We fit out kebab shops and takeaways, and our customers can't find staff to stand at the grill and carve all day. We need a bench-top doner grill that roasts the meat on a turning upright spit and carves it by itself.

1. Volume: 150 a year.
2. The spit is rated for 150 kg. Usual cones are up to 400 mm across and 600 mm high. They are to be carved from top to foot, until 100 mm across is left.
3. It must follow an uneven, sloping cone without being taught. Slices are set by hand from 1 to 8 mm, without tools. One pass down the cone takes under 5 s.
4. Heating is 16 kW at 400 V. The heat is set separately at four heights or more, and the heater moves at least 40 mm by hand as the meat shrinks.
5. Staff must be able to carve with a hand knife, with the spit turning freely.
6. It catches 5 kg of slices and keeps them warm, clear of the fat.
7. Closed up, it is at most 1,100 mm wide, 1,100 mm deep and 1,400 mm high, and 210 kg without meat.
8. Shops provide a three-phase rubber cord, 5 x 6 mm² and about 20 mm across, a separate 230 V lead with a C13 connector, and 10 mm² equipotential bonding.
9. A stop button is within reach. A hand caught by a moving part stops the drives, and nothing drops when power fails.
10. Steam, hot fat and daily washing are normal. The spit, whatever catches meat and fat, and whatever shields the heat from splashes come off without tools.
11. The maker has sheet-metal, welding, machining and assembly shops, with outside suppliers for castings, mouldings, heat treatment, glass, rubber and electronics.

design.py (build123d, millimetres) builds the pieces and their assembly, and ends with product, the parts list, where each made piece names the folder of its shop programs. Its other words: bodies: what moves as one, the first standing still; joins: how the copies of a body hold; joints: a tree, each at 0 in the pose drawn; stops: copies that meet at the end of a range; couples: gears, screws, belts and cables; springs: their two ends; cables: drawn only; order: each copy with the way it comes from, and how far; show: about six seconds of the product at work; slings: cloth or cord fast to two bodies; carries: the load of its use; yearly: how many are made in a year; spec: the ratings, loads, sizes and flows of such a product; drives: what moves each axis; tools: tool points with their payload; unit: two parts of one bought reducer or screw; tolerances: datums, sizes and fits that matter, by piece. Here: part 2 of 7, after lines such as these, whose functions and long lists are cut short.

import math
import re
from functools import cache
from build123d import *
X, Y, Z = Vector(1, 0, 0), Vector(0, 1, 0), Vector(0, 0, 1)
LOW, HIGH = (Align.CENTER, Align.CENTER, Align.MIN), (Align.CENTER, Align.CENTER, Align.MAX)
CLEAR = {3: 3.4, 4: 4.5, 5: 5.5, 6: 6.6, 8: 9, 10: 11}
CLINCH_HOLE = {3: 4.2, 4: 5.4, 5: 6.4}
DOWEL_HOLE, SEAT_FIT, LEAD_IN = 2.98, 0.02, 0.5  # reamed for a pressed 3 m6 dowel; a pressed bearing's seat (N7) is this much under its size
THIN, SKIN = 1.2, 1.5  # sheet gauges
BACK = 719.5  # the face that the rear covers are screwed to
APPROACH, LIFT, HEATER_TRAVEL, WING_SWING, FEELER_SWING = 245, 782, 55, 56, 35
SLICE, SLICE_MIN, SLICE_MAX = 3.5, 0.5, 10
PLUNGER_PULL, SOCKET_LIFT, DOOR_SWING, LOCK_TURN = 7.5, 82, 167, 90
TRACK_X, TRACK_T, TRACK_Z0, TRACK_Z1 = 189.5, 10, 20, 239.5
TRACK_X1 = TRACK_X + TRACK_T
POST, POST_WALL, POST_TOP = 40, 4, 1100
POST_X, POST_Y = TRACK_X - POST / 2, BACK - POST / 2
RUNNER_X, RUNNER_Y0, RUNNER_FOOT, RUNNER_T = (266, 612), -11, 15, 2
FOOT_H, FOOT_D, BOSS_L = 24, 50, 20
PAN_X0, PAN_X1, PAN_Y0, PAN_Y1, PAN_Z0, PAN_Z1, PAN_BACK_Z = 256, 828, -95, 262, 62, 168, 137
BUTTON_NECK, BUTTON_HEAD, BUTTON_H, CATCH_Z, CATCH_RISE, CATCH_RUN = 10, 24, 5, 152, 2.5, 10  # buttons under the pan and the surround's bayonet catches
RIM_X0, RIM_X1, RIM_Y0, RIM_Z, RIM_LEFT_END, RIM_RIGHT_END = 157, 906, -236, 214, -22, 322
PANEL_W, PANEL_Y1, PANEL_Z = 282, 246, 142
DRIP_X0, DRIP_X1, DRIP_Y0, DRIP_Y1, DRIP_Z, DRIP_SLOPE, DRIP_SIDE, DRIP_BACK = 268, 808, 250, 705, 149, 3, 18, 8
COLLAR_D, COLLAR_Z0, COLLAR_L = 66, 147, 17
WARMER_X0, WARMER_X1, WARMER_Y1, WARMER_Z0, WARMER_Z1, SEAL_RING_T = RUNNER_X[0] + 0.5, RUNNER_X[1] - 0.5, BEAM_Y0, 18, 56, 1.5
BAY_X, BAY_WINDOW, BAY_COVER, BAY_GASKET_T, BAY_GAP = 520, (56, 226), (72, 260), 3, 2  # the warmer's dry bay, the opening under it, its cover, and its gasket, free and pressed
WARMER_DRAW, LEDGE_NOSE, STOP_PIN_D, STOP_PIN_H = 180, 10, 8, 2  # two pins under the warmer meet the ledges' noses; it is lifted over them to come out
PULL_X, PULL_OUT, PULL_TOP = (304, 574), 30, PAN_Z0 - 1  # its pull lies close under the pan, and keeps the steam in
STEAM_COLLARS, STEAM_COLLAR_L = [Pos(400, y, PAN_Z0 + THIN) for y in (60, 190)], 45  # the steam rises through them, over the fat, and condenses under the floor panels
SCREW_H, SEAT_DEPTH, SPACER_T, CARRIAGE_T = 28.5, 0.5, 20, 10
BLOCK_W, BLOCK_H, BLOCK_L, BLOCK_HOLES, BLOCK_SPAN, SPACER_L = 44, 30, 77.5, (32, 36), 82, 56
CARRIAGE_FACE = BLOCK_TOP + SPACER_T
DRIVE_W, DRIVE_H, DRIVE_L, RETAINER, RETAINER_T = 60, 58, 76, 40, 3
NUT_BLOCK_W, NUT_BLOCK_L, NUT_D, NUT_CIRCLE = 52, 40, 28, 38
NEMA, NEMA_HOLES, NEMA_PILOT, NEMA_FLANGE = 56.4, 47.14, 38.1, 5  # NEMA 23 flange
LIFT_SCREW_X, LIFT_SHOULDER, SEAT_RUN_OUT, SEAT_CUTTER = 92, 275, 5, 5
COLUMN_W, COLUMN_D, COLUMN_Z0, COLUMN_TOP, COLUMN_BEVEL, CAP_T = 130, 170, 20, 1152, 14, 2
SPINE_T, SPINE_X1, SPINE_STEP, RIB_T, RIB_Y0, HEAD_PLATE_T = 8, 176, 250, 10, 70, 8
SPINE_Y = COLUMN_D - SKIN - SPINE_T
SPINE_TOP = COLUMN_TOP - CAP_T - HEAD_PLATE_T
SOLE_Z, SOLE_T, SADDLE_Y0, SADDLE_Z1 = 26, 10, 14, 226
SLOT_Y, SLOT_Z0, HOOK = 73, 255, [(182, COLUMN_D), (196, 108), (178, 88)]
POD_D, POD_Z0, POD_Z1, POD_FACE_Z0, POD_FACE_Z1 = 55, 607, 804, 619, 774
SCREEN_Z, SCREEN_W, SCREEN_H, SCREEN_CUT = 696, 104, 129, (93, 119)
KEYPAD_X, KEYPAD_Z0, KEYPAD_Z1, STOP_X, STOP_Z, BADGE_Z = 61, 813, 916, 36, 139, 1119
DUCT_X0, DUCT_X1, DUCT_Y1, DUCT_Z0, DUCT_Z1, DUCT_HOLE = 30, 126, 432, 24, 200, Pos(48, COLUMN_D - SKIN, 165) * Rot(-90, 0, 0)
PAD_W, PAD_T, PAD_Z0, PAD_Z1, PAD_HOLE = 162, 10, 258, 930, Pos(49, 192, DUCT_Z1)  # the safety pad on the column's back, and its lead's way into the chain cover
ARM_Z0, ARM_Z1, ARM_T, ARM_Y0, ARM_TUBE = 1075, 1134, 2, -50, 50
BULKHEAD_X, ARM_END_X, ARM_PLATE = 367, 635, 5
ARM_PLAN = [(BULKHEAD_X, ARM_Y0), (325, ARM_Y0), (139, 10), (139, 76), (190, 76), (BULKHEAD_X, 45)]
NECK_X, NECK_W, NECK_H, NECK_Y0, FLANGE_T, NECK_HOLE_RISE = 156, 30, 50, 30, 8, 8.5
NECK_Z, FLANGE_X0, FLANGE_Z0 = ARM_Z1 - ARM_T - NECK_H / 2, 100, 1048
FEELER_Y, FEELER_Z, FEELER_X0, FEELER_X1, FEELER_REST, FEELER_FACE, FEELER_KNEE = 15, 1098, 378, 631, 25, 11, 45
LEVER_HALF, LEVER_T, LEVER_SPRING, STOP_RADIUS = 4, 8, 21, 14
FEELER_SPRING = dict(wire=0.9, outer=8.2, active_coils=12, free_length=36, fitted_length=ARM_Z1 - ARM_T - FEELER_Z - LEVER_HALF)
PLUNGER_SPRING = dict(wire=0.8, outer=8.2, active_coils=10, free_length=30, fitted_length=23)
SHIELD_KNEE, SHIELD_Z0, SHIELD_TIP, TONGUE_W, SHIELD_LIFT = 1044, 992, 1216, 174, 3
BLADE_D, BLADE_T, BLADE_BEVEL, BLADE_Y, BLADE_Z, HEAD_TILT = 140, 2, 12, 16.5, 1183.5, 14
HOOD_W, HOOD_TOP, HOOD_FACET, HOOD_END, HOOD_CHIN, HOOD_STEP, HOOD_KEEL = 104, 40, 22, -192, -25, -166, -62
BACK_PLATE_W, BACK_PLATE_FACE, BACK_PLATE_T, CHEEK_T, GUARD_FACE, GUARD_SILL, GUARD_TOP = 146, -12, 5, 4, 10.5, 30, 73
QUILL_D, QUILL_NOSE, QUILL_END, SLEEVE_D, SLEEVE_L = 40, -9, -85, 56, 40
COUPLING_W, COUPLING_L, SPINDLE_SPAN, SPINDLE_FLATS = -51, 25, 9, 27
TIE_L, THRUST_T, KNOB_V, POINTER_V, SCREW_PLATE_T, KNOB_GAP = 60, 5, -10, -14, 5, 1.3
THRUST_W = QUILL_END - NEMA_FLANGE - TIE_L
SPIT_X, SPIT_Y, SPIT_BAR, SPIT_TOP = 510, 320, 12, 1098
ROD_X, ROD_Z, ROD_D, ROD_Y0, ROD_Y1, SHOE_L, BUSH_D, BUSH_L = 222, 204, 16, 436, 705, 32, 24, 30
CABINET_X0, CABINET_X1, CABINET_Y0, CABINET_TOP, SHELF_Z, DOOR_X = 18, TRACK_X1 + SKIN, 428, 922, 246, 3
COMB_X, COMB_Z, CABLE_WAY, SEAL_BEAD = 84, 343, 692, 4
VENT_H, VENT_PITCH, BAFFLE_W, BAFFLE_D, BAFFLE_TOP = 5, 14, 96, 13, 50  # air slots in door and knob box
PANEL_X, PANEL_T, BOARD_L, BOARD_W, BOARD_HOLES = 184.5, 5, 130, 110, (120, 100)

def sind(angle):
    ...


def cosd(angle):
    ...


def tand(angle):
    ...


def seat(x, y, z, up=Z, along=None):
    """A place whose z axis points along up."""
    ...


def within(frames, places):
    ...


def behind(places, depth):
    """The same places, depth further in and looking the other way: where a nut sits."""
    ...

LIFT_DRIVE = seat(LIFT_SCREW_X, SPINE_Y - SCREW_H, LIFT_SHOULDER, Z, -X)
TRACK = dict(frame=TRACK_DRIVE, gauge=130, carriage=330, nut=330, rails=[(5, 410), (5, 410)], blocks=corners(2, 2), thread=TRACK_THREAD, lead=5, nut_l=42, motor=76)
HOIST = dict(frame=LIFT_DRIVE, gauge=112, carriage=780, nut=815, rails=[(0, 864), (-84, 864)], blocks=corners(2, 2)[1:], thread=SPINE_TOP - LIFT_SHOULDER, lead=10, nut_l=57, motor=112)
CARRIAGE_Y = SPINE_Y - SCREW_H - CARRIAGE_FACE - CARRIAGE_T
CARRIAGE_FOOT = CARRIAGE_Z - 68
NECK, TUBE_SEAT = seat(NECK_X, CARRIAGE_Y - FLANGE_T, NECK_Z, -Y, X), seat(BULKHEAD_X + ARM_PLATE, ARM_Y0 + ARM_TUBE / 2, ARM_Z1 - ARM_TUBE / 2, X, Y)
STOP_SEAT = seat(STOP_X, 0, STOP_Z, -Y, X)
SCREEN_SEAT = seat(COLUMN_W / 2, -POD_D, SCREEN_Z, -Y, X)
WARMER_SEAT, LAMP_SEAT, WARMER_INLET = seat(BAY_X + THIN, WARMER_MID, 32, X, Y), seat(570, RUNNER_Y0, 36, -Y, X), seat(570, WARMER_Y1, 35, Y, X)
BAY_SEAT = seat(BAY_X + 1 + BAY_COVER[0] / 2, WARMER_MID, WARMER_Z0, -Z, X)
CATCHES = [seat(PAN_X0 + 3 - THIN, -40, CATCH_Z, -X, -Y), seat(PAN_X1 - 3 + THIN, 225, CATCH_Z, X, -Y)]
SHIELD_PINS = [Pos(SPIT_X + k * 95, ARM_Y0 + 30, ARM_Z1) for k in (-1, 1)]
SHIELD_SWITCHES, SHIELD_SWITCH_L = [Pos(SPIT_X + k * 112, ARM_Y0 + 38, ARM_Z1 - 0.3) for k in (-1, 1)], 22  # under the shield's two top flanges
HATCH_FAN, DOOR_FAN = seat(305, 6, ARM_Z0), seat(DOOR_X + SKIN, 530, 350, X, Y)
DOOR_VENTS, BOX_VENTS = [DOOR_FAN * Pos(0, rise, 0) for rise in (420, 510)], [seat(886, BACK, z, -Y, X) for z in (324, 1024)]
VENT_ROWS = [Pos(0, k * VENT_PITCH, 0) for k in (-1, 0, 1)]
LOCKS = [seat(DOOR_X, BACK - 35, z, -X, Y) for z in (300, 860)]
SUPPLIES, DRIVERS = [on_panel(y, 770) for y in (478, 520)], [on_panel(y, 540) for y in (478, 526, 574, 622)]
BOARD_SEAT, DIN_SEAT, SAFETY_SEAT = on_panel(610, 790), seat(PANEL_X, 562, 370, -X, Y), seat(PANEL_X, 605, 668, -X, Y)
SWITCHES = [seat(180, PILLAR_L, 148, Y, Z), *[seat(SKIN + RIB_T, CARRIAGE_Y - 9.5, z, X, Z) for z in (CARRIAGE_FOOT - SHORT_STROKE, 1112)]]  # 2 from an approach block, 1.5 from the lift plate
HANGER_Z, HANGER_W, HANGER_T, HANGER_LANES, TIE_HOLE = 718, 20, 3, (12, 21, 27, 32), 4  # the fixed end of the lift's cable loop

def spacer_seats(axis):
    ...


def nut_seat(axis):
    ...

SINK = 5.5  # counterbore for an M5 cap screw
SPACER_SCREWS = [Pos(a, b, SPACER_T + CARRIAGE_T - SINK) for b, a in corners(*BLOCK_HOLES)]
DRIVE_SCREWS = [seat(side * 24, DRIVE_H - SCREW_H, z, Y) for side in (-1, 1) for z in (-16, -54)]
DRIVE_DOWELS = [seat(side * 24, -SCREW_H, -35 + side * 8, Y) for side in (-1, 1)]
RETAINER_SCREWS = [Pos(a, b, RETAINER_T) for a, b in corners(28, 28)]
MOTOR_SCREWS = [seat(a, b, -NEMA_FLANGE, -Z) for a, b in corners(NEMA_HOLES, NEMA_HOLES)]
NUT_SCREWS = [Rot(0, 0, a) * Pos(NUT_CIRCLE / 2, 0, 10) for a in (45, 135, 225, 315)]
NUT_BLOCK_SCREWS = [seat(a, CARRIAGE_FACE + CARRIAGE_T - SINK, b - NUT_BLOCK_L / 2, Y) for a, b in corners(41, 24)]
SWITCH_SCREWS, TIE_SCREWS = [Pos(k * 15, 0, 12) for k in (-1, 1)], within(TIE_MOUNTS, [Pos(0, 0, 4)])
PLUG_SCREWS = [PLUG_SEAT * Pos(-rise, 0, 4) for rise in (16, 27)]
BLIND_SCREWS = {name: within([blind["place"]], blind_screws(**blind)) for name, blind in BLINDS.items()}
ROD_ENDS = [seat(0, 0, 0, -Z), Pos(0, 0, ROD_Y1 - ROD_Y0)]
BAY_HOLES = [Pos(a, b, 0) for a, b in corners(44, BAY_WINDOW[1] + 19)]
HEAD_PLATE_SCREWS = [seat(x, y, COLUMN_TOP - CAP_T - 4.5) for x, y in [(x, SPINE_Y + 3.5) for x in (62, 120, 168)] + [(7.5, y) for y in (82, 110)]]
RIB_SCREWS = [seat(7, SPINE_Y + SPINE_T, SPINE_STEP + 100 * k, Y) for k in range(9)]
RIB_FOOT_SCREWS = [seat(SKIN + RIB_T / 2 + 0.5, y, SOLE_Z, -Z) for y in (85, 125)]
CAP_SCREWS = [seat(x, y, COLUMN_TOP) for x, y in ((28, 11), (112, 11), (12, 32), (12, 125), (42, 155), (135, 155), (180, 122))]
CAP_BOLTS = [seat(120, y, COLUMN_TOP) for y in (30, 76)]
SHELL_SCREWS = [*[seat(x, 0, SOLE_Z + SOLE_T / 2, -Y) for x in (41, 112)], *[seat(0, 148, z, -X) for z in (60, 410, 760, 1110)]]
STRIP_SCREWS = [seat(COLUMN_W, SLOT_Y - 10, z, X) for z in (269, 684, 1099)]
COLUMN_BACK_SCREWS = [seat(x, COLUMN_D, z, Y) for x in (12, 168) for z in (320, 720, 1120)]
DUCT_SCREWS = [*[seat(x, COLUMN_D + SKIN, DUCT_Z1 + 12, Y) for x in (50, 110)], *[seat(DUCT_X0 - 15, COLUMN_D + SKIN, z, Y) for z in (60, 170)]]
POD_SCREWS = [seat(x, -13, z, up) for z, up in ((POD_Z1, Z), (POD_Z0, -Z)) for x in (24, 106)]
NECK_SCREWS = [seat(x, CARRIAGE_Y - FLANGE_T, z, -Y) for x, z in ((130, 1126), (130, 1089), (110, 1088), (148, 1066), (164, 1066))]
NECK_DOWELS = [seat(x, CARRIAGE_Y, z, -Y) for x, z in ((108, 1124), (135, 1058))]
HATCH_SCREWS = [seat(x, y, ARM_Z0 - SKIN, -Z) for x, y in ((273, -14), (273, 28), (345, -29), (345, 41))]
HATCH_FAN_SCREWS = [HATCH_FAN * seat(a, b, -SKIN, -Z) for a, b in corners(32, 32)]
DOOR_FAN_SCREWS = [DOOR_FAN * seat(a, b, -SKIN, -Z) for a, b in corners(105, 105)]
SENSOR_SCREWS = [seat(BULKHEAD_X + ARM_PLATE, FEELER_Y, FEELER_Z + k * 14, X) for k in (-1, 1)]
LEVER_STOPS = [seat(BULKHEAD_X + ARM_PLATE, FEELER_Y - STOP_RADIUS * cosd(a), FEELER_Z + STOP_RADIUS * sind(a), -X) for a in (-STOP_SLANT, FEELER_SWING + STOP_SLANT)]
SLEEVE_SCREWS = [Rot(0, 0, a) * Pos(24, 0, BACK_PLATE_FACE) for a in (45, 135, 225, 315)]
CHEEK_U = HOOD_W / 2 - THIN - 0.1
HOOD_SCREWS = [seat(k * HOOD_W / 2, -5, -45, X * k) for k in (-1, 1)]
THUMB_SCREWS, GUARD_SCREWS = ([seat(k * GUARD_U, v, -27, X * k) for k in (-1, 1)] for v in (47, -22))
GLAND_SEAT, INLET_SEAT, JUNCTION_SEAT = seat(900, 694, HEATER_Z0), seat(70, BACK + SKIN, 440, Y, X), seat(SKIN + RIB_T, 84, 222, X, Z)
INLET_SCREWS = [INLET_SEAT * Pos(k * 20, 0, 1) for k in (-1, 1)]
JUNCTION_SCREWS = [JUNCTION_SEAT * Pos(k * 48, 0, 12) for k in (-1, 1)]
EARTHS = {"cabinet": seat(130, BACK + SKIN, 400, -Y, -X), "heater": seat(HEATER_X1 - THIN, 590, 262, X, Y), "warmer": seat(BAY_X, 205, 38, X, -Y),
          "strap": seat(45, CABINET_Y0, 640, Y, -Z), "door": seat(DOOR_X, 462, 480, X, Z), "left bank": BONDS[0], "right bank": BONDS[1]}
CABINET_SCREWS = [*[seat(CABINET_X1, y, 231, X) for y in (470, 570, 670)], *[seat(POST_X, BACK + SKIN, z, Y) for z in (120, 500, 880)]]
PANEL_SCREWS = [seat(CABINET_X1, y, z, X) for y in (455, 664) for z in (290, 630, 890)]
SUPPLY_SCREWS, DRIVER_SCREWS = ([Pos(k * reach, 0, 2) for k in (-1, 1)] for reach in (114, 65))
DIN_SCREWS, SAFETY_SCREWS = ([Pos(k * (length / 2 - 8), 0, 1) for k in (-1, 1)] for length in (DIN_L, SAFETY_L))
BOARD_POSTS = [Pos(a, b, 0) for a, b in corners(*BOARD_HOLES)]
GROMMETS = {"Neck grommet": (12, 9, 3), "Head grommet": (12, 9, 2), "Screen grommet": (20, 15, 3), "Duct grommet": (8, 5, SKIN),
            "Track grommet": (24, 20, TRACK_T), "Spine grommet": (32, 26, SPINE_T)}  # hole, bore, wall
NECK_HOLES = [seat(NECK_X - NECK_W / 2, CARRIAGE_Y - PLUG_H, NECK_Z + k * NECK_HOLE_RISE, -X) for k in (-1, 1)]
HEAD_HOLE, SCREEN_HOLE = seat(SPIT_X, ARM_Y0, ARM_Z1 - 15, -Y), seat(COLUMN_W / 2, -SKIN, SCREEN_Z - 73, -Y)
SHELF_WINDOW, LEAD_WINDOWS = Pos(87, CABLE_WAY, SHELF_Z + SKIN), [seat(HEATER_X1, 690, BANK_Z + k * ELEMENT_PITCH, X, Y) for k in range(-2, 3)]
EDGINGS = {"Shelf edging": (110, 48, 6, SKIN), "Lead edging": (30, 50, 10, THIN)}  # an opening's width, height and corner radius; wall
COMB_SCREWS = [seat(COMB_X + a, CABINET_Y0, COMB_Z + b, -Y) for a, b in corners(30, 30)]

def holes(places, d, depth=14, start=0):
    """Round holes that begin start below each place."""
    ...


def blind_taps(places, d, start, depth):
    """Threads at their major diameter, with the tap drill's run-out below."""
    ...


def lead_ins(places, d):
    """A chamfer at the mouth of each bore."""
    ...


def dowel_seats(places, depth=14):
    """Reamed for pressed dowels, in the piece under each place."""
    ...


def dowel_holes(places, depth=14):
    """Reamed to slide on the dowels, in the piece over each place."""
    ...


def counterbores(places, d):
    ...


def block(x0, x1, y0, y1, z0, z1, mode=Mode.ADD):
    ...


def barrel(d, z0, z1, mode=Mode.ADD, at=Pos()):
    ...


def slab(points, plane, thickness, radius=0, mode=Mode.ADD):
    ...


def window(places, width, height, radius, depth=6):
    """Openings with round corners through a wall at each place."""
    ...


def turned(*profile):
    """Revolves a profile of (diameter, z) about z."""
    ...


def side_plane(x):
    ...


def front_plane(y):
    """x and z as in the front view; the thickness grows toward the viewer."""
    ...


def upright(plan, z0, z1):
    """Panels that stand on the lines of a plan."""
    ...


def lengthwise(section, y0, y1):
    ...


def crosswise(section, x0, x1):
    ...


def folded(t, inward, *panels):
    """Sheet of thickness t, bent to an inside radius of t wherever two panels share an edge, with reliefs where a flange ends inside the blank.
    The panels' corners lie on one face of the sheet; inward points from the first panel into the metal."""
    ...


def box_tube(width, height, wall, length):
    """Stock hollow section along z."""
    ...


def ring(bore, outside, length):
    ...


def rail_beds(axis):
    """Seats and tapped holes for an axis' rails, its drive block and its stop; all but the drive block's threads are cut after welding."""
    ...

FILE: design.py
def make_foot_boss():
    return ring(10, 20, BOSS_L)


def make_rod_lug():
    with BuildPart() as lug:
        slab([(TRACK_X1 - ROD_X, -11), (11, -11, 10), (11, 11, 10), (TRACK_X1 - ROD_X, 11)], Plane.XY, 8)
        holes([Pos(0, 0, 8)], CLEAR[8])
    return lug.part


def make_slide_rod():
    with BuildPart() as rod:
        barrel(ROD_D, 0, ROD_Y1 - ROD_Y0)
        chamfer(rod.edges().filter_by(GeomType.CIRCLE), 0.5)
        holes(ROD_ENDS, 8, 16)
    return rod.part


# Trays

def open_box(t, x0, x1, y0, y1, z0, z1, back, front=None):
    """A floor with four walls; the corner seams are welded."""
    gap = t + 0.2
    return folded(t, Z, [(x0, y0, z0), (x1, y0, z0), (x1, y1, z0), (x0, y1, z0)],
                  *(front or upright([(x0, y0), (x1, y0)], z0, z1)), *upright([(x0, y1), (x1, y1)], z0, back),
                  *upright([(x0, y0 + gap), (x0, y1 - gap)], z0, z1), *upright([(x1, y0 + gap), (x1, y1 - gap)], z0, z1))


def make_pan():
    top, rise = PAN_Z1 - CATCH_Z + 1, CATCH_RISE
    with BuildPart() as pan:
        add(open_box(THIN, PAN_X0, PAN_X1, PAN_Y0, PAN_Y1, PAN_Z0, PAN_Z1, PAN_BACK_Z))
        holes(STEAM_COLLARS, COLLAR_D - 3, 3)
        for catch in CATCHES:  # the surround's stud drops in at the front, slides back and falls behind a nose
            r, run = 2.8, CATCH_RUN
            slab([(-r, -r, 2.5), (r, -r, 2.5), (r, rise - r), (run + r, rise - r, 2.5), (run + r, top), (run - r, top), (run - r, rise + r), (-r, rise + r, 2.5)],
                 Plane(catch.position + X * 5, x_dir=-Y, z_dir=-X), 10, mode=Mode.SUBTRACT)
    return pan.part


def make_pan_button():  # its head runs under the runner's flange and holds the pan down
    with BuildPart() as button:
        turned((0, 0), (BUTTON_NECK, 0), (BUTTON_NECK, -BUTTON_H / 2), (BUTTON_HEAD - 2, -BUTTON_H / 2), (BUTTON_HEAD, -BUTTON_H / 2 - 1), (BUTTON_HEAD, -BUTTON_H), (0, -BUTTON_H))
    return button.part


LEDGE_Z, LEDGE_X0, LEDGE_X1, LEDGE_Y0, RIM_LIP, RIM_DROP, RELIEF = PAN_Z1 + THIN, PAN_X0 - 16, PAN_X1 + 22, PAN_Y0 - 22, 5, 11, 2
MOUTH_X0, MOUTH_X1, MOUTH_Y0 = PAN_X0 + 3, PAN_X1 - 3, PAN_Y0 + CATCH_RUN + 4


def mitre(foot, rim, back):
    """A flare's edge along a welded corner, relieved at both bends."""
    a, b, seam = Vector(foot, LEDGE_Y0, LEDGE_Z), Vector(rim, RIM_Y0, RIM_Z), 0.2
    return [a + back * RELIEF, a + (b - a) * 0.02 + back * seam, b - (b - a) * 0.03 + back * seam, b + back * 2 * RELIEF]


def make_surround_front():
    z, low, out = LEDGE_Z, RIM_Z - RIM_DROP, RIM_Y0 - RIM_LIP
    return folded(THIN, -Z, [(LEDGE_X0 + RELIEF, LEDGE_Y0, z), (LEDGE_X1 - RELIEF, LEDGE_Y0, z), (LEDGE_X1 - RELIEF, LEDGE_Y0 + RELIEF, z), (MOUTH_X1, MOUTH_Y0, z), (MOUTH_X0, MOUTH_Y0, z), (LEDGE_X0 + RELIEF, LEDGE_Y0 + RELIEF, z)],
                  mitre(LEDGE_X1, RIM_X1, -X) + mitre(LEDGE_X0, RIM_X0, X)[::-1],
                  [(RIM_X0 + 2 * RELIEF, RIM_Y0, RIM_Z), (RIM_X1 - 2 * RELIEF, RIM_Y0, RIM_Z), (RIM_X1 + RIM_LIP - 1.3, out, low), (RIM_X0 - RIM_LIP + 1.3, out, low)],
                  *upright([(MOUTH_X0 + 16, MOUTH_Y0), (MOUTH_X1 - 16, MOUTH_Y0)], z, z - 12))


def surround_side(mouth, foot, rim, end, *more):
    z, low, k = LEDGE_Z, RIM_Z - RIM_DROP, math.copysign(1, rim - foot)
    return folded(THIN, -Z, [(foot, LEDGE_Y0 + RELIEF, z), (foot, end, z), (mouth, end, z), (mouth, MOUTH_Y0, z), (foot - k * RELIEF, LEDGE_Y0 + RELIEF, z)], [*mitre(foot, rim, Y), (rim, end, RIM_Z), (foot, end, z)],
                  [(rim, RIM_Y0 + 2 * RELIEF, RIM_Z), (rim, end, RIM_Z), (rim + k * RIM_LIP, end, low), (rim + k * RIM_LIP, RIM_Y0 - RIM_LIP + 1.3, low)],
                  *upright([(mouth, MOUTH_Y0 + 16), (mouth, min(end, PANEL_Y1))], z, CATCH_Z - 6), *more)


def make_surround_left():
    foot, rim = Vector(LEDGE_X0, RIM_LEFT_END, LEDGE_Z), Vector(RIM_X0, RIM_LEFT_END, RIM_Z)
    a, b, lean = foot + (rim - foot) * 0.06, rim - (rim - foot) * 0.06, Y.cross(rim - foot).normalized() * 12
    return surround_side(MOUTH_X0, LEDGE_X0, RIM_X0, RIM_LEFT_END, [a, b, b + lean, a + lean])


def make_surround_right():
    with BuildPart() as side:
        add(surround_side(MOUTH_X1, LEDGE_X1, RIM_X1, RIM_RIGHT_END))
        window([seat(PAN_X1 + 7, -50, LEDGE_Z, Z, Y)], 22, 4, 2)
    return side.part


def make_floor_panel():
    y0 = PAN_Y0 + 3
    with BuildPart() as panel:
        add(folded(THIN, X, *lengthwise([(0, PAN_Z0 + THIN), (0, PANEL_Z), (PANEL_W, PANEL_Z), (PANEL_W, PAN_Z0 + THIN)], y0, PANEL_Y1)))
        window([seat(x, (y0 + PANEL_Y1) / 2 + 105 * k, PANEL_Z - 26, X, Y) for x in (0, PANEL_W) for k in (-1, 0, 1)], 80, 30, 6, 3)  # steam passes under both panels
    return panel.part


def make_drip_tray():
    x0, x1, length = DRIP_X0, DRIP_X1, (DRIP_Y1 - DRIP_Y0) / cosd(DRIP_SLOPE)
    with BuildPart() as tray:
        add(folded(THIN, -Z, *crosswise([(0, 0), (length, 0), (length, DRIP_BACK)], x0, x1), *crosswise([(0, 0), (0, -10)], x0 + 2, x1 - 2),
                   *lengthwise([(x0, 0), (x0 - 7, DRIP_SIDE)], 3, length - 3), *lengthwise([(x1, 0), (x1 + 7, DRIP_SIDE)], 3, length - 3)))
        holes([Pos(SPIT_X, (SPIT_Y - DRIP_Y0) / cosd(DRIP_SLOPE), 0)], COLLAR_D + 0.3)
    return tray.part


def make_drip_collar():
    return ring(COLLAR_D - 3, COLLAR_D, COLLAR_L)


def make_steam_collar():
    return ring(COLLAR_D - 3, COLLAR_D, STEAM_COLLAR_L)


def make_warmer_box():  # a drawer: it leaves its coupler as it is pulled, is filled at its stop, and is lifted out to be emptied
    (a, b), y, top = PULL_X, RUNNER_Y0, PULL_TOP - THIN
    wall = [(WARMER_X0, WARMER_Z0), (WARMER_X1, WARMER_Z0), (WARMER_X1, WARMER_Z1), (b, WARMER_Z1), (b, top), (a, top), (a, WARMER_Z1), (WARMER_X0, WARMER_Z1)]
    front = [[(x, y, z) for x, z in wall], *crosswise([(y, top), (y - PULL_OUT, top), (y - PULL_OUT, top - 10)], a, b)]
    with BuildPart() as box:
        add(open_box(THIN, WARMER_X0, WARMER_X1, RUNNER_Y0, WARMER_Y1, WARMER_Z0, WARMER_Z1, WARMER_Z1, front))
        holes([LAMP_SEAT], 12, 3)
        holes([WARMER_INLET], 16.2, 3)
        window([BAY_SEAT], *BAY_WINDOW, 4)
        holes(within([BAY_SEAT], BAY_HOLES), CLINCH_HOLE[4], 4)
    return box.part


def make_warmer_wall():  # wall and roof of the dry bay, welded tight all round against water and steam
    y0, y1, z0, top = RUNNER_Y0 + THIN, WARMER_Y1 - THIN, WARMER_Z0 + THIN, WARMER_Z1 - STOP_PIN_H
    with BuildPart() as wall:
        add(folded(THIN, X, *lengthwise([(BAY_X, z0), (BAY_X, top), (WARMER_X1 - THIN, top)], y0, y1)))
        for y, k in ((y0, 1), (y1, -1)):
            slab([(y, z0), (y + k * THIN, z0), (y, z0 + THIN)], side_plane(BAY_X), THIN, mode=Mode.SUBTRACT)
        holes([WARMER_SEAT * Pos(k * 20, 0, 0) for k in (-1, 1)], 14.2, 3)
        holes(behind([EARTHS["warmer"]], 0), 4, 3)
    return wall.part


def make_warmer_cover():  # shuts the dry bay from below, on a gasket
    u, v = BAY_COVER[0] / 2, BAY_COVER[1] / 2
    with BuildPart() as cover:
        add(folded(THIN, Z, *lengthwise([(-u, 0), (u, 0), (u, 8)], -v, v), *lengthwise([(-u, 0), (-u, 8)], -v, v)))
        holes(within([Pos(0, 0, THIN)], BAY_HOLES), CLEAR[4], 3)
    return cover.part


# Linear axes

def make_drive_block():
    with BuildPart() as housing:
        block(-DRIVE_W / 2, DRIVE_W / 2, -SCREW_H, DRIVE_H - SCREW_H, -DRIVE_L, 0)
        barrel(28, -16, 0, Mode.SUBTRACT)  # two bearings 7001
        barrel(24, -20, -16, Mode.SUBTRACT)
        barrel(36, -DRIVE_L, -20, Mode.SUBTRACT)
        barrel(NEMA_PILOT + 0.1, -DRIVE_L, 3 - DRIVE_L, Mode.SUBTRACT)
        holes([seat(0, DRIVE_H - SCREW_H, z, Y) for z in (-44, -64)], 12, 16)  # a key reaches the coupling's screws
        lead_ins([Pos()], 28)
        holes(DRIVE_SCREWS, CLEAR[5], DRIVE_H)
        dowel_holes(DRIVE_DOWELS, 10)
        blind_taps(RETAINER_SCREWS, 4, RETAINER_T, 9)
        blind_taps(within([Pos(0, 0, -DRIVE_L)], MOTOR_SCREWS), 5, NEMA_FLANGE, 10)
    return housing.part


def make_retainer():
    with BuildPart() as plate:
        slab([(-RETAINER / 2, -RETAINER / 2), (RETAINER / 2, -RETAINER / 2), (RETAINER / 2, RETAINER / 2), (-RETAINER / 2, RETAINER / 2)], Plane.XY, RETAINER_T, 4)
        holes([Pos(0, 0, RETAINER_T)], 23)
        holes(RETAINER_SCREWS, CLEAR[4])
    return plate.part


def make_bearing_spacer():
    return ring(12.1, 16, 6)


def make_spindle_spacer():  # between the inner rings: the lock nut clamps through it, not through the balls
    return ring(12.1, 16, SPINDLE_SPAN)


def make_nut_block():
    with BuildPart() as housing:
        block(-NUT_BLOCK_W / 2, NUT_BLOCK_W / 2, CARRIAGE_FACE - 40, CARRIAGE_FACE, -NUT_BLOCK_L, 0)
        holes([Pos()], NUT_D + 0.6, NUT_BLOCK_L)  # the nut centres itself on the screw before it is bolted
        blind_taps(NUT_SCREWS, 5, 10, 9)
        blind_taps(NUT_BLOCK_SCREWS, 5, CARRIAGE_T - SINK, 10)
    return housing.part


def make_block_spacer():
    with BuildPart() as spacer:
        Box(SPACER_L, BLOCK_W + 1, SPACER_T, align=LOW)
        holes(SPACER_SCREWS, CLEAR[5], 30)
    return spacer.part


def carriage_holes(axis):
    counterbores(within(spacer_seats(axis), SPACER_SCREWS) + within([nut_seat(axis)], NUT_BLOCK_SCREWS), 5)


# Column

def make_saddle(stock=0):  # the approach axis' carriage; the stock on its face is milled off after welding
    with BuildPart() as plate:
        block(COLUMN_W, COLUMN_W + CARRIAGE_T + stock, SADDLE_Y0, SPINE_Y + 3, SOLE_Z, SADDLE_Z1)
        carriage_holes(TRACK)
    return plate.part


def make_sole():
    inner, bevel = COLUMN_W - SKIN - 0.2, COLUMN_BEVEL + 2
    with BuildPart() as plate:
        slab([(bevel, SKIN), (inner, SKIN, 2), (inner, SADDLE_Y0), (COLUMN_W, SADDLE_Y0), (COLUMN_W, SPINE_Y), (SKIN, SPINE_Y), (SKIN, bevel)], Plane.XY.offset(SOLE_Z), SOLE_T)
        blind_taps(SHELL_SCREWS[:2], 5, SKIN, 11)
        holes([Pos(56, 24, SOLE_Z + SOLE_T)], 6)
        holes(RIB_FOOT_SCREWS, CLEAR[4])
    return plate.part


def make_spine():
    with BuildPart() as plate:
        slab([(SKIN, SOLE_Z), (COLUMN_W, SOLE_Z), (COLUMN_W, SPINE_STEP, 6), (SPINE_X1, SPINE_STEP), (SPINE_X1, SPINE_TOP), (SKIN, SPINE_TOP)], front_plane(SPINE_Y + SPINE_T), SPINE_T)
        rail_beds(HOIST)
        holes(COLUMN_BACK_SCREWS + DUCT_SCREWS, 4)
        holes(RIB_SCREWS, CLEAR[4])
        holes([DUCT_HOLE], GROMMETS["Spine grommet"][0])
        blind_taps(HEAD_PLATE_SCREWS[:3], 4, HEAD_PLATE_T - 4.5, 10)
    return plate.part


def make_rib():
    with BuildPart() as plate:
        block(SKIN, SKIN + RIB_T, RIB_Y0, SPINE_Y, SOLE_Z + SOLE_T, SPINE_TOP)
        holes(SHELL_SCREWS[2:], 4)
        holes(within(SWITCHES[1:], SWITCH_SCREWS) + JUNCTION_SCREWS + TIE_SCREWS[:1], 4, 24)
        blind_taps(RIB_SCREWS, 4, SPINE_T, 10)
        blind_taps(RIB_FOOT_SCREWS, 4, SOLE_T, 8)
        blind_taps(HEAD_PLATE_SCREWS[3:], 4, HEAD_PLATE_T - 4.5, 10)
    return plate.part


def make_cable_hanger():  # holds the lift's cables in the column's front corner, so that their loop hangs across its diagonal
    with BuildPart() as hanger:
        with BuildSketch(front_plane(RIB_Y0 + 20)):
            with Locations((SKIN + RIB_T + HANGER_T / 2, HANGER_Z + HANGER_W / 2)):
                SlotOverall(HANGER_W, HANGER_T, rotation=90)  # round-edge flat bar: the cables cross both edges
        extrude(amount=RIB_Y0 + 20 - (HANGER_LANES[0] - 3))
        holes([seat(SKIN + RIB_T + HANGER_T, y, HANGER_Z + HANGER_W / 2, X) for y in (HANGER_LANES[0] + 5, HANGER_LANES[-1] + 5)], TIE_HOLE)
    return hanger.part

def make_head_plate():
    edge, bevel = SKIN + 0.3, COLUMN_BEVEL + 2
    with BuildPart() as plate:
        slab([(bevel, edge), (COLUMN_W - edge, edge, 2), (COLUMN_W - edge, 98, 3), (180, 98), (190, 112), (179, COLUMN_D - edge + 0.3), (edge, COLUMN_D - edge + 0.3), (edge, bevel)], Plane.XY.offset(SPINE_TOP), HEAD_PLATE_T)
        holes(HEAD_PLATE_SCREWS, CLEAR[4])
        holes(HEAD_PLATE_SCREWS, 7.4, 10, -10)
        holes(CAP_SCREWS, 4)
        holes(CAP_BOLTS, 6)
        holes(BLIND_SCREWS["Slot"], 3)
        barrel(19, HOIST["thread"], HOIST["thread"] + HEAD_PLATE_T, Mode.SUBTRACT, LIFT_DRIVE)  # bearing 6800
        lead_ins(behind([LIFT_DRIVE * Pos(0, 0, HOIST["thread"])], 0), 19)
    return plate.part


def make_column_cap():
    z, corner, b = COLUMN_TOP, Vector(COLUMN_W, 50, COLUMN_TOP), Vector(197, 100, COLUMN_TOP)
    a, lip = corner + (b - corner) * 0.12, (b - corner).normalized().cross(Z) * 7 - Z * 12
    with BuildPart() as cap:
        add(folded(CAP_T, -Z, [(COLUMN_BEVEL, 0, z), (COLUMN_W, 0, z), corner, b, (197, 108, z), (*HOOK[0], z), (0, COLUMN_D, z), (0, COLUMN_BEVEL, z)], [a, b, b + lip, a + lip]))
        holes(CAP_SCREWS, CLEAR[4])
        holes(CAP_BOLTS, CLEAR[6])
    return cap.part


def make_column_shell():
    top, w, notch = COLUMN_TOP - CAP_T, COLUMN_W, SADDLE_Y0 - 0.5
    with BuildPart() as shell:
        add(folded(SKIN, Y, *upright([(w, 0), (COLUMN_BEVEL, 0), (0, COLUMN_BEVEL), (0, COLUMN_D - SKIN)], COLUMN_Z0, top),
                   [(w, 0, COLUMN_Z0), (w, notch, COLUMN_Z0), (w, notch, SADDLE_Z1 + 1), (w, SLOT_Y, SADDLE_Z1 + 1), (w, SLOT_Y, top), (w, 0, top)]))
        holes(SHELL_SCREWS[:2], CLEAR[5], 3)
        holes(SHELL_SCREWS[2:] + STRIP_SCREWS, CLEAR[4], 3)
        holes([STOP_SEAT], 22.3, 3)
        holes([SCREEN_HOLE], 20, 4)  # the screen's cable
        window([seat(KEYPAD_X, 0, KEYPAD_Z0 + 20, -Y, X)], 24, 6, 3)  # the keypad's tail
        window([seat(0, 44, 70 + 12 * k, -X, Y) for k in range(8)], 36, 5, 2.5)  # air for the lift motor
    return shell.part


def make_column_back():
    top, y = COLUMN_TOP - CAP_T, COLUMN_D
    with BuildPart() as back:
        add(folded(SKIN, -Y, [(0, y, COLUMN_Z0), (COLUMN_W, y, COLUMN_Z0), (COLUMN_W, y, SLOT_Z0), (HOOK[0][0], y, SLOT_Z0), (HOOK[0][0], y, top), (0, y, top)], *upright(HOOK[:2], SLOT_Z0, top), *upright(HOOK[1:], SLOT_Z0, top - 14)))
        holes(COLUMN_BACK_SCREWS + DUCT_SCREWS, CLEAR[4], 4)
        holes([DUCT_HOLE], 38, 4, -2)
        holes(RIB_SCREWS, 8, 4, -2)
    return back.part


def make_slot_strip():  # the blade motor's cable passes 4.7 behind its flange, the arm 3.5 beside it
    x, y, z0, z1 = COLUMN_W - SKIN, SLOT_Y + 2, SPINE_STEP - 4, ARM_Z1
    with BuildPart() as strip:
        add(folded(SKIN, -X, *upright([(x, SLOT_Y - 20), (x, y)], z0, z1), [(x, y, z0), (SPINE_X1, y, z0), (SPINE_X1, y, z0 + 26), (x + 7, y, z0 + 26), (x + 7, y, z1), (x, y, z1)]))
        holes(STRIP_SCREWS, CLINCH_HOLE[4], 4)
    return strip.part


def make_chain_cover():
    x0, x1, y, z0, z1 = DUCT_X0, DUCT_X1, COLUMN_D + SKIN, DUCT_Z0, DUCT_Z1
    with BuildPart() as cover:
        add(folded(SKIN, X, *lengthwise([(x0, z0), (x0, z1), (x1, z1), (x1, z1 - 70)], y, DUCT_Y1),
                   *upright([(x0 + 4, y), (x1 - 4, y)], z1, z1 + 21), *upright([(x0, y), (x0 - 24, y)], z0, z1 - 4)))
        holes(DUCT_SCREWS, CLEAR[4], 3)
        holes([PAD_HOLE], GROMMETS["Duct grommet"][0], 3)
    return cover.part


POD_SECTION = [(0, POD_Z0), (-38, POD_Z0), (-POD_D, POD_FACE_Z0), (-POD_D, POD_FACE_Z1), (-25, POD_Z1), (0, POD_Z1)]


def make_pod():
    gap = SKIN + 0.2
    with BuildPart() as pod:
        add(folded(SKIN, Y, *crosswise(POD_SECTION[2:4], 0, COLUMN_W), *crosswise(POD_SECTION[:3], gap, COLUMN_W - gap), *crosswise(POD_SECTION[3:], gap, COLUMN_W - gap),
                   *[[(x, *p) for p in POD_SECTION] for x in (0, COLUMN_W)]))
        window([SCREEN_SEAT], *SCREEN_CUT, 1)
        holes(POD_SCREWS, CLEAR[4], 3)
    return pod.part


def make_pod_bracket():  # spot welded to the shell
    z0, z1 = POD_Z0 + SKIN, POD_Z1 - SKIN
    with BuildPart() as bracket:
        add(folded(SKIN, Z, *crosswise([(-22, z0), (0, z0), (0, z1), (-22, z1)], COLUMN_BEVEL + 2, COLUMN_W - COLUMN_BEVEL - 2)))
        holes(POD_SCREWS, CLINCH_HOLE[4], 4)
        holes([SCREEN_HOLE], 20, 4)
    return bracket.part


def make_badge():
    with BuildPart() as badge:
        with BuildSketch():
            RectangleRounded(82, 22, 3)
        extrude(amount=SKIN)
    return badge.part


def make_lift_carriage():  # at the foot of the stroke it straddles the drive block
    x0, x1, top, arch = LIFT_SCREW_X - 78, LIFT_SCREW_X + 80, SPINE_TOP - 6, LIFT_SHOULDER + LIFT + 3
    left, right = LIFT_SCREW_X - DRIVE_W / 2 - 2, LIFT_SCREW_X + DRIVE_W / 2 + 2
    with BuildPart() as plate:
        slab([(x0, CARRIAGE_FOOT), (left, CARRIAGE_FOOT), (left, arch, 5), (right, arch, 5), (right, FLANGE_Z0), (x1, FLANGE_Z0), (x1, top), (x0, top)], front_plane(CARRIAGE_Y + CARRIAGE_T), CARRIAGE_T)
        carriage_holes(HOIST)
        holes(NECK_SCREWS, 6, 20)
        dowel_seats(NECK_DOWELS)
        holes(TIE_SCREWS[1:] + PLUG_SCREWS, 4, 20)
    return plate.part


# Cabinet

def make_cabinet():
    x0, x1, y0, y1, top, low = CABINET_X0, CABINET_X1, CABINET_Y0, BACK + SKIN, CABINET_TOP - SKIN, 224
    with BuildPart() as shell:
        add(folded(SKIN, -X, [(x1, y0, TRACK_Z1 + 3), (x1, y0 + 24, TRACK_Z1 + 3), (x1, y0 + 24, low), (x1, y1 - 24, low), (x1, y1 - 24, TRACK_Z1 + 3), (x1, y1, TRACK_Z1 + 3), (x1, y1, top), (x1, y0, top)],
                   [(x0, y0, TRACK_Z0), (DUCT_X0 - 3, y0, TRACK_Z0), (DUCT_X0 - 3, y0, DUCT_Z1 + 4), (DUCT_X1 + 2, y0, DUCT_Z1 + 4), (DUCT_X1 + 2, y0, TRACK_Z1 + 3), (x1, y0, TRACK_Z1 + 3), (x1, y0, top), (x0, y0, top)],
                   [(x0, y1, TRACK_Z0), (TRACK_X, y1, TRACK_Z0), (TRACK_X, y1, TRACK_Z1 + 3), (x1, y1, TRACK_Z1 + 3), (x1, y1, top), (x0, y1, top)],
                   *upright([(x0, y0), (x0, y0 + 18)], TRACK_Z0, top), *upright([(x0, y1), (x0, y1 - 18)], TRACK_Z0, top)))
        holes(CABINET_SCREWS + COMB_SCREWS, CLEAR[4], 3)
        holes(PANEL_SCREWS + behind([EARTHS["cabinet"], EARTHS["strap"]], 0), 4, 3)
        holes(INLET_SCREWS, CLEAR[3], 4)
        window([INLET_SEAT], 28, 48, 2)
    return shell.part


def cabinet_deck(inset, z):
    """Roof or shelf: it fits round the post within 0.5."""
    x0, x1, y0, y1 = CABINET_X0 + inset, CABINET_X1 - inset, CABINET_Y0 + inset, BACK + SKIN - inset
    slab([(x0, y0), (x1, y0), (x1, y1), (x0, y1)], Plane.XY.offset(z), SKIN, 3)
    window([Pos(POST_X, POST_Y, z)], POST + 1, POST + 1, 1.5 * POST_WALL + 0.5)
    half = POST / 2 - 2.5 + 1.5 * inset
    block(POST_X - half, POST_X + half, POST_Y, y1, z, z + SKIN, Mode.SUBTRACT)


def make_cabinet_roof():
    with BuildPart() as roof:
        cabinet_deck(0, CABINET_TOP - SKIN)
    return roof.part


def make_post_seal():  # a bead of sealant over the roof's gap round the post
    with BuildPart() as bead:
        with BuildSketch(Plane((POST_X, POST_Y, CABINET_TOP))):
            RectangleRounded(POST + 2 * SEAL_BEAD, POST + 2 * SEAL_BEAD, 1.5 * POST_WALL + SEAL_BEAD)
            RectangleRounded(POST, POST, 1.5 * POST_WALL, mode=Mode.SUBTRACT)
        extrude(amount=SEAL_BEAD)
        split(bisect_by=front_plane(BACK + SKIN))
    return bead.part


def make_cabinet_shelf():
    with BuildPart() as shelf:
        cabinet_deck(SKIN, SHELF_Z)
        window([SHELF_WINDOW], *EDGINGS["Shelf edging"][:3])  # cables
    return shelf.part


def make_door():  # its top laps over the roof
    x0, x1, y0, y1, z0, z1, gap = DOOR_X, CABINET_X0, CABINET_Y0, BACK + SKIN, TRACK_Z0, CABINET_TOP + SKIN + 1, SKIN + 0.2
    with BuildPart() as door:
        add(folded(SKIN, X, *upright([(x0, y0), (x0, y1)], z0, z1), *upright([(x0, y0), (x1, y0)], z0, z1), *upright([(x0, y1), (x1, y1)], z0, z1),
                   *lengthwise([(x0, z0), (x1, z0)], y0 + gap, y1 - gap), *lengthwise([(x0, z1), (x1 + 12, z1)], y0 + gap, y1 - gap)))
        with BuildSketch(*[Plane(place) for place in LOCKS]):
            Circle(9.6)
            Rectangle(20, 16.2, mode=Mode.INTERSECT)  # the lock's flats
        extrude(amount=-3, mode=Mode.SUBTRACT)
        holes(behind([EARTHS["door"]], 0), 4, 3)
        holes(DOOR_FAN_SCREWS, CLEAR[4], 3)
        window(within([DOOR_FAN * Pos(0, 12 * k, 0) for k in range(-3, 4)] + within(DOOR_VENTS, VENT_ROWS), [Pos(a, 0, 0) for a in (-24, 24)]), 42, VENT_H, VENT_H / 2)
    return door.part


def make_baffle():  # behind three rows of slots: spray runs out again at the lowest, air passes over the top
    u, low, gap = BAFFLE_W / 2, -VENT_PITCH - VENT_H / 2 - THIN, THIN + 0.2
    with BuildPart() as baffle:
        add(folded(THIN, -Z, *crosswise([(BAFFLE_TOP, BAFFLE_D), (low, BAFFLE_D), (low, 0)], -u, u), *[panel for k in (-1, 1) for panel in lengthwise([(k * u, BAFFLE_D), (k * u, 0)], low + gap, BAFFLE_TOP)]))
    return baffle.part


def make_backplate():
    with BuildPart() as plate:
        slab([(448, 278), (674, 278), (674, 902), (448, 902)], side_plane(PANEL_X), PANEL_T, 4)
        holes(PANEL_SCREWS, CLEAR[4], 20)
        holes(within(SUPPLIES, SUPPLY_SCREWS) + within(DRIVERS, DRIVER_SCREWS) + within([DIN_SEAT], DIN_SCREWS) + within([SAFETY_SEAT], SAFETY_SCREWS), 4)
        holes(within([BOARD_SEAT], BOARD_POSTS), 3)
    return plate.part


def make_cable_comb():  # the door fan's lead is tied to it
    y, z = CABINET_Y0 + SKIN, COMB_Z - 25
    with BuildPart() as comb:
        add(folded(SKIN, Y, *crosswise([(y, z + 50), (y, z), (y + 30, z)], COMB_X - 25, COMB_X + 25)))
        holes(COMB_SCREWS, CLINCH_HOLE[4], 4)
        window([seat(COMB_X + k * 15, y + 19, z, Z, Y) for k in (-1, 0, 1)], 10, 4, 2)
    return comb.part


def make_control_board():
    with BuildPart() as board:
        Box(BOARD_L, BOARD_W, 1.6, align=LOW)
        holes(within([Pos(0, 0, 1.6)], BOARD_POSTS), 3.2)
    return board.part


# Arm: a welded box, cranked forward

def make_neck():
    with BuildPart() as neck:
        add(box_tube(NECK_W, NECK_H, 3, CARRIAGE_Y - FLANGE_T - NECK_Y0))
        holes([NECK.inverse() * place for place in NECK_HOLES], 12, 4)  # cables
    return neck.part


def make_neck_flange():
    with BuildPart() as flange:
        slab([(FLANGE_X0, FLANGE_Z0 + 24), (FLANGE_X0 + 24, FLANGE_Z0), (NECK_X + NECK_W / 2 + 2, FLANGE_Z0), (NECK_X + NECK_W / 2 + 2, ARM_Z1 + 1), (FLANGE_X0, ARM_Z1 + 1)], front_plane(CARRIAGE_Y), FLANGE_T, 3)
        holes(NECK_SCREWS, CLEAR[6])
        dowel_holes(NECK_DOWELS)
    return flange.part


def make_arm_lid():
    with BuildPart() as lid:
        slab(ARM_PLAN, Plane.XY.offset(ARM_Z1 - ARM_T), ARM_T)
    return lid.part


def make_arm_floor():
    with BuildPart() as floor:
        slab(ARM_PLAN, Plane.XY.offset(ARM_Z0), ARM_T)
        window([Pos(323, 6, ARM_Z0)], 85, 58, 4)
        holes(HATCH_SCREWS, CLINCH_HOLE[3])
    return floor.part


def make_arm_front():
    return folded(ARM_T, Y, *upright(ARM_PLAN[1:4], ARM_Z0 + ARM_T, ARM_Z1 - ARM_T))


def make_arm_face():  # it meets the cranked wall in a seam that is welded from inside
    with BuildPart() as face:
        block(ARM_PLAN[1][0] + 0.7, BULKHEAD_X, ARM_Y0, ARM_Y0 + ARM_T, ARM_Z0 + ARM_T, ARM_Z1 - ARM_T)
    return face.part


def make_arm_rear():
    return folded(ARM_T, -Y, *upright([(NECK_X + NECK_W / 2, ARM_PLAN[4][1]), ARM_PLAN[4], ARM_PLAN[5]], ARM_Z0 + ARM_T, ARM_Z1 - ARM_T))


def make_arm_bulkhead():
    with BuildPart() as plate:
        block(BULKHEAD_X, BULKHEAD_X + ARM_PLATE, ARM_Y0, ARM_PLAN[5][1], ARM_Z0, ARM_Z1)
        holes([seat(BULKHEAD_X, FEELER_Y, FEELER_Z, -X)], 10)
        holes([seat(BULKHEAD_X, -28, ARM_Z1 - ARM_TUBE / 2, -X)], 20)  # cable
        holes(SENSOR_SCREWS, CLEAR[3])
        holes(behind(LEVER_STOPS, 0), DOWEL_HOLE)
    return plate.part


def make_arm_tube():
    with BuildPart() as tube:
        add(box_tube(ARM_TUBE, ARM_TUBE, 2, ARM_END_X - BULKHEAD_X - ARM_PLATE))
        holes([TUBE_SEAT.inverse() * Pos(22 * k, 0, 0) * HEAD_HOLE for k in (-1, 0, 1)], 12, 3)  # the motor's cable between two ways for the fan's air
        holes([TUBE_SEAT.inverse() * place for place in SHIELD_SWITCHES], 5, 4, -1)
    return tube.part


def make_arm_end():
    with BuildPart() as plate:
        slab([(ARM_Y0, ARM_Z1 - ARM_TUBE, 3), (40, ARM_Z1 - ARM_TUBE, 4), (40, ARM_Z1, 4), (ARM_Y0, ARM_Z1, 3)], side_plane(ARM_END_X), ARM_PLATE)
        holes([seat(ARM_END_X, FEELER_Y, FEELER_Z, -X)], 16)
    return plate.part


def make_hatch():
    with BuildPart() as hatch:
        slab([(267, -27), (325, -36), (366, -36), (366, 44), (345, 47), (267, 47)], Plane.XY.offset(ARM_Z0 - SKIN), SKIN, 3)
        holes(HATCH_SCREWS + HATCH_FAN_SCREWS, CLEAR[3])
        window([HATCH_FAN * Pos(0, 6 * k, 0) for k in range(-2, 3)], 24, 3, 1.5)
    return hatch.part


def make_shield_tongue():
    with BuildPart() as tongue:
        slab([(-TONGUE_W / 2, 0), (-TONGUE_W / 2, -26, 3), (TONGUE_W / 2, -26, 3), (TONGUE_W / 2, 0)], Plane.XY.offset(-2), 2)
    return tongue.part


def make_splash_shield():
    y, top, under, x1 = ARM_Y0 - THIN, ARM_Z1 + THIN, ARM_Z1 - ARM_TUBE, ARM_END_X + ARM_PLATE + THIN + 0.3
    edge = lambda z: 379 + (SHIELD_KNEE - z) / 20  # the left edge leans in
    half, slot, sill, foot, rear, fork = HOOD_W / 2 + 2, TONGUE_W / 2 + 1, 1069, y + 21, 48, 11
    notch = [(half, top), (half, under + 0.8), (slot, under + 0.8), (slot, under - 2.2 - SHIELD_LIFT), (half + 4, under - 2.2 - SHIELD_LIFT), (half + 4, sill)]
    with BuildPart() as shield:
        add(folded(THIN, Y, [(edge(top), y, top), *[(SPIT_X - a, y, z) for a, z in notch], *[(SPIT_X + a, y, z) for a, z in reversed(notch)], (x1, y, top), (x1, y, SHIELD_KNEE), (edge(SHIELD_KNEE), y, SHIELD_KNEE)],
                   [(edge(SHIELD_KNEE), y, SHIELD_KNEE), (x1 - 1.5, y, SHIELD_KNEE), (x1 - 1.5, foot, SHIELD_Z0), (edge(SHIELD_Z0), foot, SHIELD_Z0)],
                   [(edge(SHIELD_KNEE), y, SHIELD_KNEE), (edge(SHIELD_Z0), foot, SHIELD_Z0), (edge(SHIELD_Z0), 5, SHIELD_Z0), (edge(1015), 30, 1015), (edge(sill), 5, sill), (edge(sill), y + 14, sill)],
                   [(x1, y, top), (x1, y, SHIELD_KNEE), (x1, foot, SHIELD_Z0), (x1, 20, SHIELD_Z0), (x1, rear, 1015), (x1, rear, FEELER_Z - fork - SHIELD_LIFT), (x1, FEELER_Y - fork, FEELER_Z - fork - SHIELD_LIFT), (x1, FEELER_Y - fork, FEELER_Z + fork),
                    (x1, rear, FEELER_Z + fork), (x1, rear, SHIELD_TIP), (x1, 10, SHIELD_TIP)],
                   *lengthwise([(x1, SHIELD_TIP), (x1 - 11, SHIELD_TIP + 11)], 10, rear),
                   *crosswise([(y, top), (0, top)], edge(top), SPIT_X - half), *crosswise([(y, top), (0, top)], SPIT_X + half, x1 - 3)))
        holes(within(SHIELD_PINS, [Pos(0, 0, THIN)]), 5.6, 3)  # it drops over two pins on the arm
        block(SPIT_X - slot, SPIT_X - slot + 1.2, y - 1, y + 3, under, under + 28, Mode.SUBTRACT)
    return shield.part


# Feeler: its origin lies on its pivot

def make_feeler():  # it meets the meat before the blade does, and can still give 4 at the set slice
    face, knee = FEELER_FACE, -FEELER_KNEE
    with BuildPart() as feeler:
        add(folded(2, -Y, *crosswise([(face, 10), (face, knee)], FEELER_X0, FEELER_X1), *crosswise([(face, knee), (face - 9, knee - 14)], FEELER_X0 + 25, FEELER_X1 - 25),
                   *[[(x, face, 10), (x, face, -14), (x, -3, -14), (x, -9, -5), (x, -9, 5), (x, -3, 10)] for x in (FEELER_X0, FEELER_X1)]))
        holes([seat(FEELER_X1, 0, 0, X)], 6.2, 3)
        holes([seat(FEELER_X0, 0, 0, -X)], 4, 3)
        with Locations((FEELER_X0, 0, 0)):
            Box(6, 5.1, 8.2, mode=Mode.SUBTRACT)  # takes the stub's flats
    return feeler.part


def make_feeler_stub():  # z from the bush's flange toward the feeler
    shoulder = FEELER_X0 - BULKHEAD_X - ARM_PLATE - 1
    with BuildPart() as stub:
        turned((0, -16), (7.2, -16), (7.95, -15.6), (7.95, 0), (12, 0), (12, shoulder), (8, shoulder), (8, shoulder + 2.8), (0, shoulder + 2.8))
        with Locations(*[Rot(0, 0, FEELER_REST + a) * Pos(4.5, 0, shoulder) for a in (0, 180)]):
            Box(4, 12, 3, align=LOW, mode=Mode.SUBTRACT)
    return stub.part


def make_feeler_lever():
    with BuildPart() as lever:
        with BuildSketch(side_plane(-LEVER_T / 2)):
            Circle(9)
            Rectangle(LEVER_SPRING + 5, 2 * LEVER_HALF, align=(Align.MAX, Align.CENTER))
        extrude(amount=LEVER_T)
        holes([seat(LEVER_T / 2, 0, 0, X)], 8)
        holes([seat(0, 0, -9, -Z)], 4, 9)
        holes([Pos(0, -LEVER_SPRING, LEVER_HALF)], DOWEL_HOLE, 2 * LEVER_HALF)
    return lever.part


def coil(wire, outer, fitted_length, **_):
    return ring(outer - 2 * wire, outer, fitted_length)


def make_feeler_spring():
    return coil(**FEELER_SPRING)


def make_plunger_body():  # z from the end plate's outer face
    with BuildPart() as body:
        turned((10.2, -4.9), (15, -4.9), (16, -4.4), (16, -1.2), (14.4, -1.2), (14.4, 0), (20, 0), (20, 27), (18, 28), (5.1, 28), (5.1, 24), (8.8, 24), (8.8, 1 + PLUNGER_PULL), (10.2, 1 + PLUNGER_PULL))
    return body.part


def make_plunger_pin():
    with BuildPart() as pin:
        turned((0, -12), (4.6, -12), (6, -11.3), (6, -8.7), (10, -8.7), (10, 1), (5, 1), (5, 37.4), (3.8, 38), (0, 38))
    return pin.part


def make_plunger_spring():
    return coil(**PLUNGER_SPRING)


# Head: z runs along the blade's shaft toward the meat

def on_head(y, z):
    """(v, w) of a point of the arm."""
    dy, dz = y - BLADE_Y, z - BLADE_Z
    return dz * cosd(HEAD_TILT) - dy * sind(HEAD_TILT), dy * cosd(HEAD_TILT) + dz * sind(HEAD_TILT)


def arm_face(v):
    """w at which the arm's front face lies at the height v."""
    v0, w0 = on_head(ARM_Y0, ARM_Z1)
    return w0 + (v - v0) * tand(HEAD_TILT)


def pointer_slots(width):
    travel = SLICE_MAX - SLICE_MIN
    window([seat(k * CHEEK_U, POINTER_V, THRUST_W - THRUST_T / 2 + SLICE_MIN - SLICE + travel / 2, X, Z) for k in (-1, 1)], travel + 5.5, width, width / 2)


def make_cheek():
    back, keel, chin, step = BACK_PLATE_FACE - BACK_PLATE_T, HOOD_KEEL + THIN, HOOD_CHIN + THIN, HOOD_STEP + THIN
    with BuildPart() as cheek:
        slab([(14, back), (14, HOOD_END + 8), (chin, HOOD_END + 8), (chin, step, 2.4), (keel, step, 2), (keel, arm_face(keel)), on_head(ARM_Y0, ARM_Z1), on_head(ARM_Y0 + ARM_TUBE, ARM_Z1), (-44, back)], side_plane(CHEEK_U - CHEEK_T), CHEEK_T)
        holes(HOOD_SCREWS, 4)
        pointer_slots(5.7)
    return cheek.part


def make_chin():
    return folded(THIN, Y, *crosswise([(HOOD_CHIN, HOOD_END + THIN + 0.3), (HOOD_CHIN, HOOD_STEP), (HOOD_KEEL, HOOD_STEP), (HOOD_KEEL, arm_face(HOOD_KEEL) - 0.2)], -CHEEK_U, CHEEK_U))


def make_back_plate():
    u, w, top = BACK_PLATE_W / 2, BACK_PLATE_FACE, GUARD_TOP - 4
    with BuildPart() as plate:
        add(folded(BACK_PLATE_T, -Z, [(-u, -44, w), (u, -44, w), (u, top, w), (-u, top, w)], *lengthwise([(-u, w), (-u, -36)], -34, top - 10), *lengthwise([(u, w), (u, -36)], -34, top - 10)))
        holes([Pos(0, 0, w)], QUILL_D + 0.5)
        holes(SLEEVE_SCREWS, CLEAR[4])
        holes(THUMB_SCREWS, 5, 8)
        holes(GUARD_SCREWS, 4, 8)
    return plate.part
